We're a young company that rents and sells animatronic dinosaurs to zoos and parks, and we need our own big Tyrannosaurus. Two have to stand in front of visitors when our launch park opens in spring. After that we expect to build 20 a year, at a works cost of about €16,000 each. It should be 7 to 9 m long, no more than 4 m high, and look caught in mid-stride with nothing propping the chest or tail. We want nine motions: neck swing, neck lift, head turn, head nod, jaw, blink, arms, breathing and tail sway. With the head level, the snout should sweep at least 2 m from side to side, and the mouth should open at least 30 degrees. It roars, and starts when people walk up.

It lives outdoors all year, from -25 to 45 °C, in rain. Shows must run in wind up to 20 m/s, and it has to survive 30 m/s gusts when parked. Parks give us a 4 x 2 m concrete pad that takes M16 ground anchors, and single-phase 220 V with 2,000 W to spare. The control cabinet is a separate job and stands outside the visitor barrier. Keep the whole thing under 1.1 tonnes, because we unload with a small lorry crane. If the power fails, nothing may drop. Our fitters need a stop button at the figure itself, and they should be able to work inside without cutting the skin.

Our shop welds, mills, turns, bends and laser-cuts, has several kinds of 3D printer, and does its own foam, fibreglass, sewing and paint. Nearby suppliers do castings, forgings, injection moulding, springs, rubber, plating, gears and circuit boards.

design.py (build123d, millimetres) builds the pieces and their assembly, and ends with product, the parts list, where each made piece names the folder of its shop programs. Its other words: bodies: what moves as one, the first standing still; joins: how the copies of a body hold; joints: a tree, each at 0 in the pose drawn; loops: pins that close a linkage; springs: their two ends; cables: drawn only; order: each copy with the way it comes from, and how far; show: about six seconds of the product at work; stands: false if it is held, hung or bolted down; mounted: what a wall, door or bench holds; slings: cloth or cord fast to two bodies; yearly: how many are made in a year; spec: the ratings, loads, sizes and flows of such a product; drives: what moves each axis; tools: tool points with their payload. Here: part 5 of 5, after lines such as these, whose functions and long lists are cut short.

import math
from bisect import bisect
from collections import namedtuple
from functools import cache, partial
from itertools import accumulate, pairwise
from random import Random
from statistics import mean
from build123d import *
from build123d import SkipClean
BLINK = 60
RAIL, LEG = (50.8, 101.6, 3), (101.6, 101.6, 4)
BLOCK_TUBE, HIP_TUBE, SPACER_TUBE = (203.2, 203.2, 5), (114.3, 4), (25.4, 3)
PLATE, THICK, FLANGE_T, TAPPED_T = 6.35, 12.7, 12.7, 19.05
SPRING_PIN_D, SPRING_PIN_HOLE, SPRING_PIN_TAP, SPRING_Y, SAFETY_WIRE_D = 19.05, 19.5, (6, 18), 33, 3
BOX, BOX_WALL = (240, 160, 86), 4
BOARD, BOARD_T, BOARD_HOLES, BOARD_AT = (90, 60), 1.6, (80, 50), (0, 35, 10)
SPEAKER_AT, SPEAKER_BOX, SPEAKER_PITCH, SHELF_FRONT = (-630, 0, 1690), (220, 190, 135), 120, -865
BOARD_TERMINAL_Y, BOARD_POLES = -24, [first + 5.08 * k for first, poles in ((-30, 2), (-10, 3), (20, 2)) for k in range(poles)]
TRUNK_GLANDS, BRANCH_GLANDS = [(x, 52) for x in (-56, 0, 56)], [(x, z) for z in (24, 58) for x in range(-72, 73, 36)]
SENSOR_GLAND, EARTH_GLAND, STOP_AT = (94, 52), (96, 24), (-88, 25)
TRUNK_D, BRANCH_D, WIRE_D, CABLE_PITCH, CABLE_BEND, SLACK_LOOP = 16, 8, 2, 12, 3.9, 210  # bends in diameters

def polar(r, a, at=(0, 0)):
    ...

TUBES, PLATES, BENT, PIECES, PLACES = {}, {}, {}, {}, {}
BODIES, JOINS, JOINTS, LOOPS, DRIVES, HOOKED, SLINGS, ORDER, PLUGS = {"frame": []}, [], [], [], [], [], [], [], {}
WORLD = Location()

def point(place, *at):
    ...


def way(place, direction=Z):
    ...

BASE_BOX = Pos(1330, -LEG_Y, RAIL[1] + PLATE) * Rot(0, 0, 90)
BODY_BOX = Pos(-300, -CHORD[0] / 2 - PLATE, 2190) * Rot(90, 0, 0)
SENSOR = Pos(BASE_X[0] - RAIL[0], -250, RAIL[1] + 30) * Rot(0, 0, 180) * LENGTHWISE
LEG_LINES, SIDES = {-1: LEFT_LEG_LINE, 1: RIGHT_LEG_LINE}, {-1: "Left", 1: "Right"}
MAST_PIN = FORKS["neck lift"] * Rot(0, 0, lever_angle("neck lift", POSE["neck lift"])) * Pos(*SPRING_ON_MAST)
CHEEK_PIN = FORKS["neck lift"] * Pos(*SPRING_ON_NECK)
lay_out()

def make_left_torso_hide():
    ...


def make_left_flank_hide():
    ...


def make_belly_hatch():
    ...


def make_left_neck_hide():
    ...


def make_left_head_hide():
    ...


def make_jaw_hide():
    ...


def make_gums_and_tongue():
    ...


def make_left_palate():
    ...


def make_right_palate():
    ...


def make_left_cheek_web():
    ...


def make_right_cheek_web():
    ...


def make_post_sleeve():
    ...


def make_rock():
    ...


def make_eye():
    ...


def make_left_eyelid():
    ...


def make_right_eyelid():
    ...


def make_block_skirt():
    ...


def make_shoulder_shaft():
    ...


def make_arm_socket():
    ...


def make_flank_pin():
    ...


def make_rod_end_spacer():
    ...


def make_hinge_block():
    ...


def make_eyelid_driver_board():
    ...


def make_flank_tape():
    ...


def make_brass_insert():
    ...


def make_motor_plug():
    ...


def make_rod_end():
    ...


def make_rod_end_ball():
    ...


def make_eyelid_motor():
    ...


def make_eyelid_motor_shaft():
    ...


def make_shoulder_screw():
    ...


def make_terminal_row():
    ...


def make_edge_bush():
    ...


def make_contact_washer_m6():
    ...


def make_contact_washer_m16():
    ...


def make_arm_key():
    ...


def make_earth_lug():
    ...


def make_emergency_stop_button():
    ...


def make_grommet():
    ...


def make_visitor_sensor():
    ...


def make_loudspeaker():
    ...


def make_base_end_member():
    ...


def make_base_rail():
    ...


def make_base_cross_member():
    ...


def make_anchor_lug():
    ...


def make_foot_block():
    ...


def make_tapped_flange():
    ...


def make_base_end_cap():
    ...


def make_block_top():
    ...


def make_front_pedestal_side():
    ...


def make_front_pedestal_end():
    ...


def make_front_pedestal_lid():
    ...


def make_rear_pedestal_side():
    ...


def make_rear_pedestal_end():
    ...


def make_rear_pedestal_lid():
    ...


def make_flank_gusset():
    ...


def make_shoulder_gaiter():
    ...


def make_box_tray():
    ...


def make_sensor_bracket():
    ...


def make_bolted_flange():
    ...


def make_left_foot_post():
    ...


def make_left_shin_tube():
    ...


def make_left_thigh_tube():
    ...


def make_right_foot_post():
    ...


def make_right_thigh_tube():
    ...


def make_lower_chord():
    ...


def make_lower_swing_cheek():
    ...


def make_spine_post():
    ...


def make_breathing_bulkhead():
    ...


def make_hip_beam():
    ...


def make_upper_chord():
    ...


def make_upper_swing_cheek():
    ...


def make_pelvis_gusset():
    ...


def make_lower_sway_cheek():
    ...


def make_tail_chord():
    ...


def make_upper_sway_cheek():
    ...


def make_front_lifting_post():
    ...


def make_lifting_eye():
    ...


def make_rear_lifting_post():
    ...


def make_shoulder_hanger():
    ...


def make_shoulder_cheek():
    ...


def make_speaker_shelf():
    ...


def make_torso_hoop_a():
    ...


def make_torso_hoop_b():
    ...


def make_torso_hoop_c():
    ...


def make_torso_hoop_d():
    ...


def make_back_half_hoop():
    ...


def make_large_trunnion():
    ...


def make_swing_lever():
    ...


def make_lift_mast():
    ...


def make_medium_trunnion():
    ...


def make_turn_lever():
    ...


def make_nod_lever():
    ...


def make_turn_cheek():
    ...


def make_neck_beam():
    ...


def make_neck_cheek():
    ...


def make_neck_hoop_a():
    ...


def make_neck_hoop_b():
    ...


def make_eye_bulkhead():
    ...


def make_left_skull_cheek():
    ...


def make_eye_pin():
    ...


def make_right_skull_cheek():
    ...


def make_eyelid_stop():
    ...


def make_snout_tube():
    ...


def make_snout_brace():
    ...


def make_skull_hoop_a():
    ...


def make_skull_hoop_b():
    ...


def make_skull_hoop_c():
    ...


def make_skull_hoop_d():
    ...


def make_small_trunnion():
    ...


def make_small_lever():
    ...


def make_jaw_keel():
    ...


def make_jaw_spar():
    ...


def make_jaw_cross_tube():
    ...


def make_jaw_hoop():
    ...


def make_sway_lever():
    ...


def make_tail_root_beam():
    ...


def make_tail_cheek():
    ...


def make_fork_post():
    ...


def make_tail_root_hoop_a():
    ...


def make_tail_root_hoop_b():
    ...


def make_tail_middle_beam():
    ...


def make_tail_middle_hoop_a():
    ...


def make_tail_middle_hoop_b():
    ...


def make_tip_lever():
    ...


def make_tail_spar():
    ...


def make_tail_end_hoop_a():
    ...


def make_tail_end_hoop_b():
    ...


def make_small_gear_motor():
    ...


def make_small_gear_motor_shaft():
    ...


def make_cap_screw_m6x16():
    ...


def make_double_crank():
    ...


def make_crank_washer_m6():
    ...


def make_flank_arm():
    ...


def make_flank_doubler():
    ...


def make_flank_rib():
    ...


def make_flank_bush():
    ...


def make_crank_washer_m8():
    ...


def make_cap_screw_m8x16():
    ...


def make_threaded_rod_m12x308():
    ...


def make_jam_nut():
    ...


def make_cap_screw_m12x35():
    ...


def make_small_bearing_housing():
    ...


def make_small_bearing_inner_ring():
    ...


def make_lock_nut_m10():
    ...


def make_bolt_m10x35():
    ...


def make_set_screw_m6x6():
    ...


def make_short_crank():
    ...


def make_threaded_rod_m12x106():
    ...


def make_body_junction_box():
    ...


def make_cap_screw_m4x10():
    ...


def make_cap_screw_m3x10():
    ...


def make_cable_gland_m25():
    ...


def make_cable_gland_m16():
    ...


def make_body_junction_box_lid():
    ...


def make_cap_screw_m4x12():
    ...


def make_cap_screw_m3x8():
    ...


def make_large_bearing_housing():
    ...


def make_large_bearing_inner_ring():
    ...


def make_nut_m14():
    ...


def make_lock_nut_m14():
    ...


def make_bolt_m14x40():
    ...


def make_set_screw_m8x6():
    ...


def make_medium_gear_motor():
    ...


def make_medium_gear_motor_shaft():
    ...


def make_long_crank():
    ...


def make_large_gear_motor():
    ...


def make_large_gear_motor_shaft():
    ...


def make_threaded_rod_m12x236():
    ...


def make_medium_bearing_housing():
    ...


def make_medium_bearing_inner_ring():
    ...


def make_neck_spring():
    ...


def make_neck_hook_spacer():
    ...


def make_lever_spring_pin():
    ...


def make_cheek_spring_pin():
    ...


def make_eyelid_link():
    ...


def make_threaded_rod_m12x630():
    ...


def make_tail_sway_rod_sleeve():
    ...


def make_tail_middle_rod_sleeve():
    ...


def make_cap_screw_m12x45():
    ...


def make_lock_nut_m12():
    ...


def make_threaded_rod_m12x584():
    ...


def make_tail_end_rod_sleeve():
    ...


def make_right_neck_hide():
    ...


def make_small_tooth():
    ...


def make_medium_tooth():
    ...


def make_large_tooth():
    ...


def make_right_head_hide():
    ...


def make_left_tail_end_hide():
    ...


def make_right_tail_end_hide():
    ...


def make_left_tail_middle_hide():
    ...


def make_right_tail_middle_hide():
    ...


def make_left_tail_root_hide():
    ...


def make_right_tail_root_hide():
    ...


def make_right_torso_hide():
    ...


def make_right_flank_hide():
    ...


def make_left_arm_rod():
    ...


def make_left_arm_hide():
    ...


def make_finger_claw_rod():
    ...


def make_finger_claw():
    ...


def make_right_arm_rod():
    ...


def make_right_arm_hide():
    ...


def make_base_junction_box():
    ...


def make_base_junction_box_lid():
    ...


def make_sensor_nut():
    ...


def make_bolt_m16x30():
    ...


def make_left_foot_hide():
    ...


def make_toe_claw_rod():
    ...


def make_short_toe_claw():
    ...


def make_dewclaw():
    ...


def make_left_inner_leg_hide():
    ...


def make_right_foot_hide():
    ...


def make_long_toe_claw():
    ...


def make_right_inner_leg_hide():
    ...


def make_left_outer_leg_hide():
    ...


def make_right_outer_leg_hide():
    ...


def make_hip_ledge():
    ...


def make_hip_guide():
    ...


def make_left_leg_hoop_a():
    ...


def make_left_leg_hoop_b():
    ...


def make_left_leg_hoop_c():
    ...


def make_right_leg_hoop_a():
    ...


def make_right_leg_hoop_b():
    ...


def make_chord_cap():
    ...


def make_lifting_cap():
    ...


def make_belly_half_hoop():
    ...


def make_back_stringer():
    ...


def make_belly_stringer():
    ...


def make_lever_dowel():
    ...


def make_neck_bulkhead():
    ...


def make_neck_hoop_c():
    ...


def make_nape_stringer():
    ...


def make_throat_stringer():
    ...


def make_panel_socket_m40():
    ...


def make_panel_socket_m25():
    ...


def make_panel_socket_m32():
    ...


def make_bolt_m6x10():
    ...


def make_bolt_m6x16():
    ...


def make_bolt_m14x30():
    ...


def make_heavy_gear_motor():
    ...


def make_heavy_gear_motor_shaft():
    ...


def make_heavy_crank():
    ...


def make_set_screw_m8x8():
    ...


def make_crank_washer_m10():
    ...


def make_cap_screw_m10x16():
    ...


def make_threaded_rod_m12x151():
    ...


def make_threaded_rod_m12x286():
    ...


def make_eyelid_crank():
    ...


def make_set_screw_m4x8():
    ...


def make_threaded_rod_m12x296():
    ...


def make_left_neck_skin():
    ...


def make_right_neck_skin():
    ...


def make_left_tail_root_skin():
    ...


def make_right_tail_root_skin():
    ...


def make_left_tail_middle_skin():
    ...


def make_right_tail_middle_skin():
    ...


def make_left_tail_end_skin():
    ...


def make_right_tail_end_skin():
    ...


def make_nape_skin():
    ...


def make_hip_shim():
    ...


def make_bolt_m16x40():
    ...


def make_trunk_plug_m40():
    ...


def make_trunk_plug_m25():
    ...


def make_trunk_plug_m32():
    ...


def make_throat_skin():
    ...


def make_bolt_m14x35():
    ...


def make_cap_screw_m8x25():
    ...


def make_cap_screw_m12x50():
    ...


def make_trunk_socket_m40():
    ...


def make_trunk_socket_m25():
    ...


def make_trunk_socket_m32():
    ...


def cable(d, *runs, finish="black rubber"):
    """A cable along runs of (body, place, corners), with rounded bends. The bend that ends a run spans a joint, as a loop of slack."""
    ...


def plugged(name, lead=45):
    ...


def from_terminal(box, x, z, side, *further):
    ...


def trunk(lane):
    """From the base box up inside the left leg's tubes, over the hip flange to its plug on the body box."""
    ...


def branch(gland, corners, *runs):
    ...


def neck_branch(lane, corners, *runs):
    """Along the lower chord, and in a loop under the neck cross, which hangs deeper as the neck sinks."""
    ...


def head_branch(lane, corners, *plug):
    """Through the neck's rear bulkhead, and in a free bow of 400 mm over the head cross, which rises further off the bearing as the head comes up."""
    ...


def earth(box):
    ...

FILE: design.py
def safety_wire(lane):
    """A steel rope through a spring and round both pins, which keeps it captive if it breaks. A loop hangs slack for the spring's stroke."""
    a, b = (Vector(point(pin, 0, 0, lane)) for pin in (MAST_PIN, CHEEK_PIN))
    line = Plane(a, x_dir=b - a, z_dir=way(MAST_PIN)).location
    end = (b - a).length
    route = [("neck cross", SPACER_TUBE[0] / 2, 0, 0), ("neck", end - 70, -8, 0), ("neck", end + 45, -45, 0), ("neck", end + 100, -10, 90),
             ("neck", end + 60, 15, 180), ("neck", end + SPRING_PIN_D / 2, 0, 180)]
    return {"d": SAFETY_WIRE_D, "finish": "stainless steel", "through": [[body, point(line, x, y, 0), way(line, Vector(polar(1, to)))] for body, x, y, to in route]}


CABLES = [
    *[trunk(lane) for lane in (-1, 0, 1)],
    neck_branch(0, [(-240, 0, -210), (-340, 138, -210)], plugged("neck lift", 65)),
    head_branch(1, [(-340, 20, -254), (-458, 45, -254)], "jaw"),
    head_branch(2, [(-375, 0, -238)], "eyelids"),
    head_branch(3, [(-320, -12, -203), (-398, -95, -203)], "head nod", 41),
    neck_branch(4, [(-190, 0, -25), (-290, 0, -25)], plugged("head turn", 110)),
    branch(5, [(-470, -260, 2035)], plugged("breathing")),
    branch(6, [(-400, -102, 1985), (-780, -102, 1985)], plugged("neck swing")),
    branch(7, [(-300, -142, 1900), (-420, -142, 1751)], plugged("arms")),
    branch(8, [(-264, -165, 1880), (-400, -70, 1660), (SPEAKER_AT[0] + SPEAKER_BOX[0] / 2, -70, 1660)]),
    branch(9, [(-228, -125, 1970), (-228, -125, 1890), (-160, 173, 1890), (-40, 173, 2500)], plugged("tail sway", 200)),
    cable(BRANCH_D, from_terminal(BASE_BOX, *SENSOR_GLAND, 1, (SENSOR_GLAND[0], 180, SENSOR_GLAND[1])),
          ("frame", WORLD, [(1050, -425, RAIL[1] + 5), (-1600, -425, RAIL[1] + 5)]), ("frame", SENSOR, [(0, 0, -150), (0, 0, PLATE - 40)])),
    earth(BASE_BOX), earth(BODY_BOX),
    *[cable(BRANCH_D, from_terminal(BASE_BOX, x, z, -1, (x, 8 - BOX[1] / 2, z))) for x, z in TRUNK_GLANDS],
    *[cable(BRANCH_D, from_terminal(BODY_BOX, x, z, 1, (x, BOX[1] / 2 - 8, z))) for x, z in TRUNK_GLANDS],
    *[safety_wire(side * (SPRING_Y + 10)) for side in SIDES],
    *[cable(WIRE_D, from_terminal(BASE_BOX, STOP_AT[0], z, 1, (STOP_AT[0], STOP_AT[1] - 10.5, z)), finish="red plastic") for z in (48, 54, 60, 66)],
    *[cable(WIRE_D, from_terminal(BODY_BOX, x, BOARD_AT[2] + 6, 1, (x, BOARD_AT[1] + BOARD_TERMINAL_Y, BOARD_AT[2] + 6)), finish="red plastic") for x in BOARD_POLES]]


def copies(name, piece):
    return [piece if place is WORLD else place * piece for place in PLACES[name]]


if __name__ == "__main__":
    assembly = Compound(children=[
        *copies("Base end member", make_base_end_member()),  # Base end member
        *copies("Base rail", make_base_rail()),  # Base rail
        *copies("Base cross member", make_base_cross_member()),  # Base cross member
        *copies("Anchor lug", make_anchor_lug()),  # Anchor lug
        *copies("Foot block", make_foot_block()),  # Foot block
        *copies("Tapped flange", make_tapped_flange()),  # Tapped flange
        *copies("Base end cap", make_base_end_cap()),  # Base end cap
        *copies("Block top", make_block_top()),  # Block top
        *copies("Front pedestal side", make_front_pedestal_side()),  # Front pedestal side
        *copies("Front pedestal end", make_front_pedestal_end()),  # Front pedestal end
        *copies("Front pedestal lid", make_front_pedestal_lid()),  # Front pedestal lid
        *copies("Rear pedestal side", make_rear_pedestal_side()),  # Rear pedestal side
        *copies("Rear pedestal end", make_rear_pedestal_end()),  # Rear pedestal end
        *copies("Rear pedestal lid", make_rear_pedestal_lid()),  # Rear pedestal lid
        *copies("Block skirt", make_block_skirt()),  # Block skirt
        *copies("Box tray", make_box_tray()),  # Box tray
        *copies("Sensor bracket", make_sensor_bracket()),  # Sensor bracket
        *copies("Bolted flange", make_bolted_flange()),  # Bolted flange
        *copies("Left foot post", make_left_foot_post()),  # Left foot post
        *copies("Left shin tube", make_left_shin_tube()),  # Left shin tube
        *copies("Left thigh tube", make_left_thigh_tube()),  # Left thigh tube
        *copies("Hip ledge", make_hip_ledge()),  # Hip ledge
        *copies("Hip guide", make_hip_guide()),  # Hip guide
        *copies("Left leg hoop A", make_left_leg_hoop_a()),  # Left leg hoop A
        *copies("Left leg hoop B", make_left_leg_hoop_b()),  # Left leg hoop B
        *copies("Left leg hoop C", make_left_leg_hoop_c()),  # Left leg hoop C
        *copies("Right foot post", make_right_foot_post()),  # Right foot post
        *copies("Right thigh tube", make_right_thigh_tube()),  # Right thigh tube
        *copies("Right leg hoop A", make_right_leg_hoop_a()),  # Right leg hoop A
        *copies("Right leg hoop B", make_right_leg_hoop_b()),  # Right leg hoop B
        *copies("Lower chord", make_lower_chord()),  # Lower chord
        *copies("Lower swing cheek", make_lower_swing_cheek()),  # Lower swing cheek
        *copies("Chord cap", make_chord_cap()),  # Chord cap
        *copies("Spine post", make_spine_post()),  # Spine post
        *copies("Breathing bulkhead", make_breathing_bulkhead()),  # Breathing bulkhead
        *copies("Flank pin", make_flank_pin()),  # Flank pin
        *copies("Hip beam", make_hip_beam()),  # Hip beam
        *copies("Upper chord", make_upper_chord()),  # Upper chord
        *copies("Upper swing cheek", make_upper_swing_cheek()),  # Upper swing cheek
        *copies("Pelvis gusset", make_pelvis_gusset()),  # Pelvis gusset
        *copies("Lower sway cheek", make_lower_sway_cheek()),  # Lower sway cheek
        *copies("Tail chord", make_tail_chord()),  # Tail chord
        *copies("Upper sway cheek", make_upper_sway_cheek()),  # Upper sway cheek
        *copies("Front lifting post", make_front_lifting_post()),  # Front lifting post
        *copies("Lifting cap", make_lifting_cap()),  # Lifting cap
        *copies("Lifting eye", make_lifting_eye()),  # Lifting eye
        *copies("Rear lifting post", make_rear_lifting_post()),  # Rear lifting post
        *copies("Shoulder hanger", make_shoulder_hanger()),  # Shoulder hanger
        *copies("Shoulder cheek", make_shoulder_cheek()),  # Shoulder cheek
        *copies("Speaker shelf", make_speaker_shelf()),  # Speaker shelf
        *copies("Torso hoop A", make_torso_hoop_a()),  # Torso hoop A
        *copies("Torso hoop B", make_torso_hoop_b()),  # Torso hoop B
        *copies("Torso hoop C", make_torso_hoop_c()),  # Torso hoop C
        *copies("Torso hoop D", make_torso_hoop_d()),  # Torso hoop D
        *copies("Back half hoop", make_back_half_hoop()),  # Back half hoop
        *copies("Belly half hoop", make_belly_half_hoop()),  # Belly half hoop
        *copies("Back stringer", make_back_stringer()),  # Back stringer
        *copies("Belly stringer", make_belly_stringer()),  # Belly stringer
        *copies("Hinge block", make_hinge_block()),  # Hinge block
        *copies("Large trunnion", make_large_trunnion()),  # Large trunnion
        *copies("Swing lever", make_swing_lever()),  # Swing lever
        *copies("Lever dowel", make_lever_dowel()),  # Lever dowel
        *copies("Lift mast", make_lift_mast()),  # Lift mast
        *copies("Medium trunnion", make_medium_trunnion()),  # Medium trunnion
        *copies("Turn lever", make_turn_lever()),  # Turn lever
        *copies("Nod lever", make_nod_lever()),  # Nod lever
        *copies("Turn cheek", make_turn_cheek()),  # Turn cheek
        *copies("Neck beam", make_neck_beam()),  # Neck beam
        *copies("Neck bulkhead", make_neck_bulkhead()),  # Neck bulkhead
        *copies("Neck cheek", make_neck_cheek()),  # Neck cheek
        *copies("Neck hoop A", make_neck_hoop_a()),  # Neck hoop A
        *copies("Neck hoop B", make_neck_hoop_b()),  # Neck hoop B
        *copies("Neck hoop C", make_neck_hoop_c()),  # Neck hoop C
        *copies("Nape stringer", make_nape_stringer()),  # Nape stringer
        *copies("Throat stringer", make_throat_stringer()),  # Throat stringer
        *copies("Eye bulkhead", make_eye_bulkhead()),  # Eye bulkhead
        *copies("Left skull cheek", make_left_skull_cheek()),  # Left skull cheek
        *copies("Eye pin", make_eye_pin()),  # Eye pin
        *copies("Right skull cheek", make_right_skull_cheek()),  # Right skull cheek
        *copies("Eyelid stop", make_eyelid_stop()),  # Eyelid stop
        *copies("Snout tube", make_snout_tube()),  # Snout tube
        *copies("Snout brace", make_snout_brace()),  # Snout brace
        *copies("Skull hoop A", make_skull_hoop_a()),  # Skull hoop A
        *copies("Skull hoop B", make_skull_hoop_b()),  # Skull hoop B
        *copies("Skull hoop C", make_skull_hoop_c()),  # Skull hoop C
        *copies("Skull hoop D", make_skull_hoop_d()),  # Skull hoop D
        *copies("Small trunnion", make_small_trunnion()),  # Small trunnion
        *copies("Small lever", make_small_lever()),  # Small lever
        *copies("Jaw keel", make_jaw_keel()),  # Jaw keel
        *copies("Jaw spar", make_jaw_spar()),  # Jaw spar
        *copies("Jaw cross tube", make_jaw_cross_tube()),  # Jaw cross tube
        *copies("Jaw hoop", make_jaw_hoop()),  # Jaw hoop
        *copies("Sway lever", make_sway_lever()),  # Sway lever
        *copies("Tail root beam", make_tail_root_beam()),  # Tail root beam
        *copies("Tail cheek", make_tail_cheek()),  # Tail cheek
        *copies("Fork post", make_fork_post()),  # Fork post
        *copies("Tail root hoop A", make_tail_root_hoop_a()),  # Tail root hoop A
        *copies("Tail root hoop B", make_tail_root_hoop_b()),  # Tail root hoop B
        *copies("Tail middle beam", make_tail_middle_beam()),  # Tail middle beam
        *copies("Tail middle hoop A", make_tail_middle_hoop_a()),  # Tail middle hoop A
        *copies("Tail middle hoop B", make_tail_middle_hoop_b()),  # Tail middle hoop B
        *copies("Tip lever", make_tip_lever()),  # Tip lever
        *copies("Tail spar", make_tail_spar()),  # Tail spar
        *copies("Tail end hoop A", make_tail_end_hoop_a()),  # Tail end hoop A
        *copies("Tail end hoop B", make_tail_end_hoop_b()),  # Tail end hoop B
        *copies("Small gear motor", make_small_gear_motor()),  # Small gear motor
        *copies("Small gear motor shaft", make_small_gear_motor_shaft()),  # Small gear motor shaft
        *copies("Cap screw M6x16, thread lock", make_cap_screw_m6x16()),  # Cap screw M6x16, thread lock
        *copies("Motor plug", make_motor_plug()),  # Motor plug
        *copies("Double crank", make_double_crank()),  # Double crank
        *copies("Crank washer M6", make_crank_washer_m6()),  # Crank washer M6
        *copies("Flank arm", make_flank_arm()),  # Flank arm
        *copies("Flank doubler", make_flank_doubler()),  # Flank doubler
        *copies("Flank rib", make_flank_rib()),  # Flank rib
        *copies("Flank tape", make_flank_tape()),  # Flank tape
        *copies("Flank bush", make_flank_bush()),  # Flank bush
        *copies("Crank washer M8", make_crank_washer_m8()),  # Crank washer M8
        *copies("Cap screw M8x16, thread lock", make_cap_screw_m8x16()),  # Cap screw M8x16, thread lock
        *copies("Threaded rod M12x308", make_threaded_rod_m12x308()),  # Threaded rod M12x308
        *copies("Jam nut", make_jam_nut()),  # Jam nut
        *copies("Rod end", make_rod_end()),  # Rod end
        *copies("Rod end ball", make_rod_end_ball()),  # Rod end ball
        *copies("Rod end spacer", make_rod_end_spacer()),  # Rod end spacer
        *copies("Cap screw M12x35, thread lock", make_cap_screw_m12x35()),  # Cap screw M12x35, thread lock
        *copies("Shoulder shaft", make_shoulder_shaft()),  # Shoulder shaft
        *copies("Small bearing housing", make_small_bearing_housing()),  # Small bearing housing
        *copies("Small bearing inner ring", make_small_bearing_inner_ring()),  # Small bearing inner ring
        *copies("Lock nut M10", make_lock_nut_m10()),  # Lock nut M10
        *copies("Bolt M10x35", make_bolt_m10x35()),  # Bolt M10x35
        *copies("Set screw M6x6", make_set_screw_m6x6()),  # Set screw M6x6
        *copies("Short crank", make_short_crank()),  # Short crank
        *copies("Threaded rod M12x106", make_threaded_rod_m12x106()),  # Threaded rod M12x106
        *copies("Arm key", make_arm_key()),  # Arm key
        *copies("Body junction box", make_body_junction_box()),  # Body junction box
        *copies("Cap screw M4x10, nylon patch", make_cap_screw_m4x10()),  # Cap screw M4x10, nylon patch
        *copies("Terminal row", make_terminal_row()),  # Terminal row
        *copies("Cap screw M3x10, nylon patch", make_cap_screw_m3x10()),  # Cap screw M3x10, nylon patch
        *copies("Trunk socket M40", make_trunk_socket_m40()),  # Trunk socket M40
        *copies("Trunk socket M25", make_trunk_socket_m25()),  # Trunk socket M25
        *copies("Trunk socket M32", make_trunk_socket_m32()),  # Trunk socket M32
        *copies("Cable gland M16", make_cable_gland_m16()),  # Cable gland M16
        *copies("Contact washer M6", make_contact_washer_m6()),  # Contact washer M6
        *copies("Earth lug", make_earth_lug()),  # Earth lug
        *copies("Bolt M6x10", make_bolt_m6x10()),  # Bolt M6x10
        *copies("Body junction box lid", make_body_junction_box_lid()),  # Body junction box lid
        *copies("Cap screw M4x12, nylon patch", make_cap_screw_m4x12()),  # Cap screw M4x12, nylon patch
        *copies("Eyelid driver board", make_eyelid_driver_board()),  # Eyelid driver board
        *copies("Cap screw M3x8, nylon patch", make_cap_screw_m3x8()),  # Cap screw M3x8, nylon patch
        *copies("Loudspeaker", make_loudspeaker()),  # Loudspeaker
        *copies("Bolt M6x16, nylon patch", make_bolt_m6x16()),  # Bolt M6x16, nylon patch
        *copies("Large bearing housing", make_large_bearing_housing()),  # Large bearing housing
        *copies("Large bearing inner ring", make_large_bearing_inner_ring()),  # Large bearing inner ring
        *copies("Bolt M14x30, thread lock", make_bolt_m14x30()),  # Bolt M14x30, thread lock
        *copies("Set screw M8x6", make_set_screw_m8x6()),  # Set screw M8x6
        *copies("Heavy gear motor", make_heavy_gear_motor()),  # Heavy gear motor
        *copies("Heavy gear motor shaft", make_heavy_gear_motor_shaft()),  # Heavy gear motor shaft
        *copies("Cap screw M8x25, thread lock", make_cap_screw_m8x25()),  # Cap screw M8x25, thread lock
        *copies("Heavy crank", make_heavy_crank()),  # Heavy crank
        *copies("Set screw M8x8", make_set_screw_m8x8()),  # Set screw M8x8
        *copies("Crank washer M10", make_crank_washer_m10()),  # Crank washer M10
        *copies("Cap screw M10x16, thread lock", make_cap_screw_m10x16()),  # Cap screw M10x16, thread lock
        *copies("Threaded rod M12x151", make_threaded_rod_m12x151()),  # Threaded rod M12x151
        *copies("Lock nut M14", make_lock_nut_m14()),  # Lock nut M14
        *copies("Bolt M14x40", make_bolt_m14x40()),  # Bolt M14x40
        *copies("Threaded rod M12x236", make_threaded_rod_m12x236()),  # Threaded rod M12x236
        *copies("Medium bearing housing", make_medium_bearing_housing()),  # Medium bearing housing
        *copies("Medium bearing inner ring", make_medium_bearing_inner_ring()),  # Medium bearing inner ring
        *copies("Nut M14", make_nut_m14()),  # Nut M14
        *copies("Bolt M14x35, thread lock", make_bolt_m14x35()),  # Bolt M14x35, thread lock
        *copies("Medium gear motor", make_medium_gear_motor()),  # Medium gear motor
        *copies("Medium gear motor shaft", make_medium_gear_motor_shaft()),  # Medium gear motor shaft
        *copies("Long crank", make_long_crank()),  # Long crank
        *copies("Large gear motor", make_large_gear_motor()),  # Large gear motor
        *copies("Large gear motor shaft", make_large_gear_motor_shaft()),  # Large gear motor shaft
        *copies("Threaded rod M12x286", make_threaded_rod_m12x286()),  # Threaded rod M12x286
        *copies("Neck spring", make_neck_spring()),  # Neck spring
        *copies("Neck hook spacer", make_neck_hook_spacer()),  # Neck hook spacer
        *copies("Lever spring pin", make_lever_spring_pin()),  # Lever spring pin
        *copies("Cheek spring pin", make_cheek_spring_pin()),  # Cheek spring pin
        *copies("Eyelid motor", make_eyelid_motor()),  # Eyelid motor
        *copies("Eyelid motor shaft", make_eyelid_motor_shaft()),  # Eyelid motor shaft
        *copies("Eyelid crank", make_eyelid_crank()),  # Eyelid crank
        *copies("Set screw M4x8", make_set_screw_m4x8()),  # Set screw M4x8
        *copies("Left eyelid", make_left_eyelid()),  # Left eyelid
        *copies("Brass insert", make_brass_insert()),  # Brass insert
        *copies("Eye", make_eye()),  # Eye
        *copies("Eyelid link", make_eyelid_link()),  # Eyelid link
        *copies("Shoulder screw", make_shoulder_screw()),  # Shoulder screw
        *copies("Right eyelid", make_right_eyelid()),  # Right eyelid
        *copies("Threaded rod M12x296", make_threaded_rod_m12x296()),  # Threaded rod M12x296
        *copies("Tail sway rod sleeve", make_tail_sway_rod_sleeve()),  # Tail sway rod sleeve
        *copies("Threaded rod M12x630", make_threaded_rod_m12x630()),  # Threaded rod M12x630
        *copies("Tail middle rod sleeve", make_tail_middle_rod_sleeve()),  # Tail middle rod sleeve
        *copies("Cap screw M12x50, thread lock", make_cap_screw_m12x50()),  # Cap screw M12x50, thread lock
        *copies("Lock nut M12", make_lock_nut_m12()),  # Lock nut M12
        *copies("Threaded rod M12x584", make_threaded_rod_m12x584()),  # Threaded rod M12x584
        *copies("Tail end rod sleeve", make_tail_end_rod_sleeve()),  # Tail end rod sleeve
        *copies("Cap screw M12x45, thread lock", make_cap_screw_m12x45()),  # Cap screw M12x45, thread lock
        *copies("Left neck hide", make_left_neck_hide()),  # Left neck hide
        *copies("Right neck hide", make_right_neck_hide()),  # Right neck hide
        *copies("Jaw hide", make_jaw_hide()),  # Jaw hide
        *copies("Left cheek web", make_left_cheek_web()),  # Left cheek web
        *copies("Right cheek web", make_right_cheek_web()),  # Right cheek web
        *copies("Gums and tongue", make_gums_and_tongue()),  # Gums and tongue
        *copies("Small tooth", make_small_tooth()),  # Small tooth
        *copies("Medium tooth", make_medium_tooth()),  # Medium tooth
        *copies("Left palate", make_left_palate()),  # Left palate
        *copies("Right palate", make_right_palate()),  # Right palate
        *copies("Left head hide", make_left_head_hide()),  # Left head hide
        *copies("Large tooth", make_large_tooth()),  # Large tooth
        *copies("Right head hide", make_right_head_hide()),  # Right head hide
        *copies("Left tail root hide", make_left_tail_root_hide()),  # Left tail root hide
        *copies("Right tail root hide", make_right_tail_root_hide()),  # Right tail root hide

        *copies("Left tail middle hide", make_left_tail_middle_hide()),  # Left tail middle hide
        *copies("Right tail middle hide", make_right_tail_middle_hide()),  # Right tail middle hide
        *copies("Left tail end hide", make_left_tail_end_hide()),  # Left tail end hide
        *copies("Right tail end hide", make_right_tail_end_hide()),  # Right tail end hide
        *copies("Left torso hide", make_left_torso_hide()),  # Left torso hide
        *copies("Right torso hide", make_right_torso_hide()),  # Right torso hide
        *copies("Left neck skin", make_left_neck_skin()),  # Left neck skin
        *copies("Right neck skin", make_right_neck_skin()),  # Right neck skin
        *copies("Left tail root skin", make_left_tail_root_skin()),  # Left tail root skin
        *copies("Right tail root skin", make_right_tail_root_skin()),  # Right tail root skin
        *copies("Left tail middle skin", make_left_tail_middle_skin()),  # Left tail middle skin
        *copies("Right tail middle skin", make_right_tail_middle_skin()),  # Right tail middle skin
        *copies("Left tail end skin", make_left_tail_end_skin()),  # Left tail end skin
        *copies("Right tail end skin", make_right_tail_end_skin()),  # Right tail end skin
        *copies("Nape skin", make_nape_skin()),  # Nape skin
        *copies("Throat skin", make_throat_skin()),  # Throat skin
        *copies("Left arm rod", make_left_arm_rod()),  # Left arm rod
        *copies("Left arm hide", make_left_arm_hide()),  # Left arm hide
        *copies("Arm socket", make_arm_socket()),  # Arm socket
        *copies("Finger claw rod", make_finger_claw_rod()),  # Finger claw rod
        *copies("Finger claw", make_finger_claw()),  # Finger claw
        *copies("Right arm rod", make_right_arm_rod()),  # Right arm rod
        *copies("Right arm hide", make_right_arm_hide()),  # Right arm hide
        *copies("Shoulder gaiter", make_shoulder_gaiter()),  # Shoulder gaiter
        *copies("Right flank hide", make_right_flank_hide()),  # Right flank hide
        *copies("Flank gusset", make_flank_gusset()),  # Flank gusset
        *copies("Belly hatch", make_belly_hatch()),  # Belly hatch
        *copies("Base junction box", make_base_junction_box()),  # Base junction box
        *copies("Panel socket M40", make_panel_socket_m40()),  # Panel socket M40
        *copies("Panel socket M25", make_panel_socket_m25()),  # Panel socket M25
        *copies("Panel socket M32", make_panel_socket_m32()),  # Panel socket M32
        *copies("Cable gland M25", make_cable_gland_m25()),  # Cable gland M25
        *copies("Base junction box lid", make_base_junction_box_lid()),  # Base junction box lid
        *copies("Emergency stop button", make_emergency_stop_button()),  # Emergency stop button
        *copies("Grommet", make_grommet()),  # Grommet
        *copies("Visitor sensor", make_visitor_sensor()),  # Visitor sensor
        *copies("Sensor nut", make_sensor_nut()),  # Sensor nut
        *copies("Rock", make_rock()),  # Rock
        *copies("Contact washer M16", make_contact_washer_m16()),  # Contact washer M16
        *copies("Bolt M16x30, thread lock", make_bolt_m16x30()),  # Bolt M16x30, thread lock
        *copies("Left inner leg hide", make_left_inner_leg_hide()),  # Left inner leg hide
        *copies("Right inner leg hide", make_right_inner_leg_hide()),  # Right inner leg hide
        *copies("Edge bush", make_edge_bush()),  # Edge bush
        *copies("Hip shim", make_hip_shim()),  # Hip shim
        *copies("Bolt M16x40, thread lock", make_bolt_m16x40()),  # Bolt M16x40, thread lock
        *copies("Trunk plug M32", make_trunk_plug_m32()),  # Trunk plug M32
        *copies("Trunk plug M25", make_trunk_plug_m25()),  # Trunk plug M25
        *copies("Trunk plug M40", make_trunk_plug_m40()),  # Trunk plug M40
        *copies("Left flank hide", make_left_flank_hide()),  # Left flank hide
        *copies("Post sleeve", make_post_sleeve()),  # Post sleeve
        *copies("Left foot hide", make_left_foot_hide()),  # Left foot hide
        *copies("Toe claw rod", make_toe_claw_rod()),  # Toe claw rod
        *copies("Short toe claw", make_short_toe_claw()),  # Short toe claw
        *copies("Dewclaw", make_dewclaw()),  # Dewclaw
        *copies("Left outer leg hide", make_left_outer_leg_hide()),  # Left outer leg hide
        *copies("Right foot hide", make_right_foot_hide()),  # Right foot hide
        *copies("Long toe claw", make_long_toe_claw()),  # Long toe claw
        *copies("Right outer leg hide", make_right_outer_leg_hide()),  # Right outer leg hide
    ])

product = {
    "name": "Animatronic Tyrannosaurus, outdoor robot figure",
    "yearly": 20,
    "pieces": PIECES,
    "bodies": BODIES,  # the foam parts at each joint, under a skin that is glued to both sides and keeps the rain out
    # The belly hatch opens the chest. Bearings, rod ends and reducers are sealed or dry and need no greasing. For a repair or a move
    # the silicone is slit along a seam, and glued and touched up afterwards, as is usual on these figures.
    "joins": JOINS,
    "joints": JOINTS,
    "loops": LOOPS,
    # Rated at mid range, where a crank has least leverage. The show runs in wind to 20 m/s, which puts 390 N m on the neck swing (454 rated) and 755 on the tail (756).
    # Above that the figure stands on its brakes; a gust of 30 m/s is within the reducers' peak torque.
    "drives": DRIVES,
    "tools": [{"on": "Snout tube-1", "at": point(PLACES["Snout tube"][0]), "payload_kg": 0}],  # the snout ends the longest chain, and carries nothing
    "springs": HOOKED,
    "slings": SLINGS,
    # The control cabinet stands outside the barrier, with the main stop button on its door 1.2 m up. It holds the isolator, 30 mA residual
    # current device of type B, surge arrester, contactor, show controller, amplifier, 24 V supply and eight servo drivers, each with its fuse.
    # It plugs into three sockets of different sizes on the base box, and has its own 10 mm2 earth conductor to a lug on the base.
    # Rails: 220 V AC 16 A from the mains, by the contactor to the servo drivers; 24 V DC 6 A from the cabinet's supply, by the contactor
    # to the four brakes (0.5 A each) and the eyelid board (2.1 A peak), and direct to sensor and stop circuit; 5 V 0.2 A from each driver to its encoder.
    # Trunk 1 (M40 plugs): 24 motor phases of 1 mm2 and two earths of 2.5 mm2, on leading contacts. Trunk 2 (M25): 24 V, brakes, eyelid signals, sound.
    # Trunk 3 (M32): 16 encoder pairs, with the screen on the metal shells.
    # One hybrid branch cable runs from the body box to each motor, its encoder and its brake:
    #   neck swing, neck lift, head nod and tail sway 750 W, 9 A peak, drivers 1 to 4, whose brake outputs free the brakes; head turn 400 W,
    #   7 A peak, driver 5; jaw, arms and breathing 200 W, 4.5 A peak, drivers 6 to 8;
    #   eyelids 24 V, the H bridge on the eyelid driver board, with the Hall encoder on two counter inputs of the controller.
    # The loudspeaker has a branch from the amplifier, the visitor sensor its own cable to a controller input, and each box an earth wire to the frame.
    # The fitters' stop button on the base box has two contacts, on four wires, in series with the cabinet's button. Either drops the contactor:
    # all drives stop and the brakes fall in.
    "cables": CABLES,  # tied to the frame along their runs, and free over the joints; the ties are left out
    "order": ORDER,
    "stands": False,
    "mounted": [copy for copy in BODIES["frame"] if copy.startswith("Anchor lug")],  # each is held down by an M16 ground anchor
    "show": [
        {"move": {"head nod": 24, "neck swing": -14, "neck lift": -6, "head turn": 14, "tail sway": 12, "breathing": 4, "arms": 14}, "seconds": 1.6},
        {"move": {"jaw": -38, "head nod": 30, "neck swing": -22, "head turn": 20, "arms": 4}, "seconds": 0.6},
        {"move": {"neck swing": -40, "neck lift": -14, "head turn": -4, "tail sway": -12, "breathing": 0, "arms": -14}, "seconds": 1.6},
        {"move": {"jaw": 0, "eyelids": BLINK}, "seconds": 0.5},
        {"move": {"eyelids": 0}, "seconds": 0.3},
        {"move": {"neck swing": 0, "neck lift": 0, "head turn": 0, "head nod": 0, "tail sway": 0, "arms": 0}, "seconds": 2.7}],
    # 2000 W is the supply's rating. The servos' plates add up to 4000 W; at the drives' rated torques and speeds they draw about 1700 W together.
    # The figure is anchored, and stands behind a barrier: nothing guards its jaw or the sweep of head and tail.
    "spec": {"grams": 800000, "volts": 220, "watts": 2000, "use": "outdoor", "celsius": [-25, 45]},
}
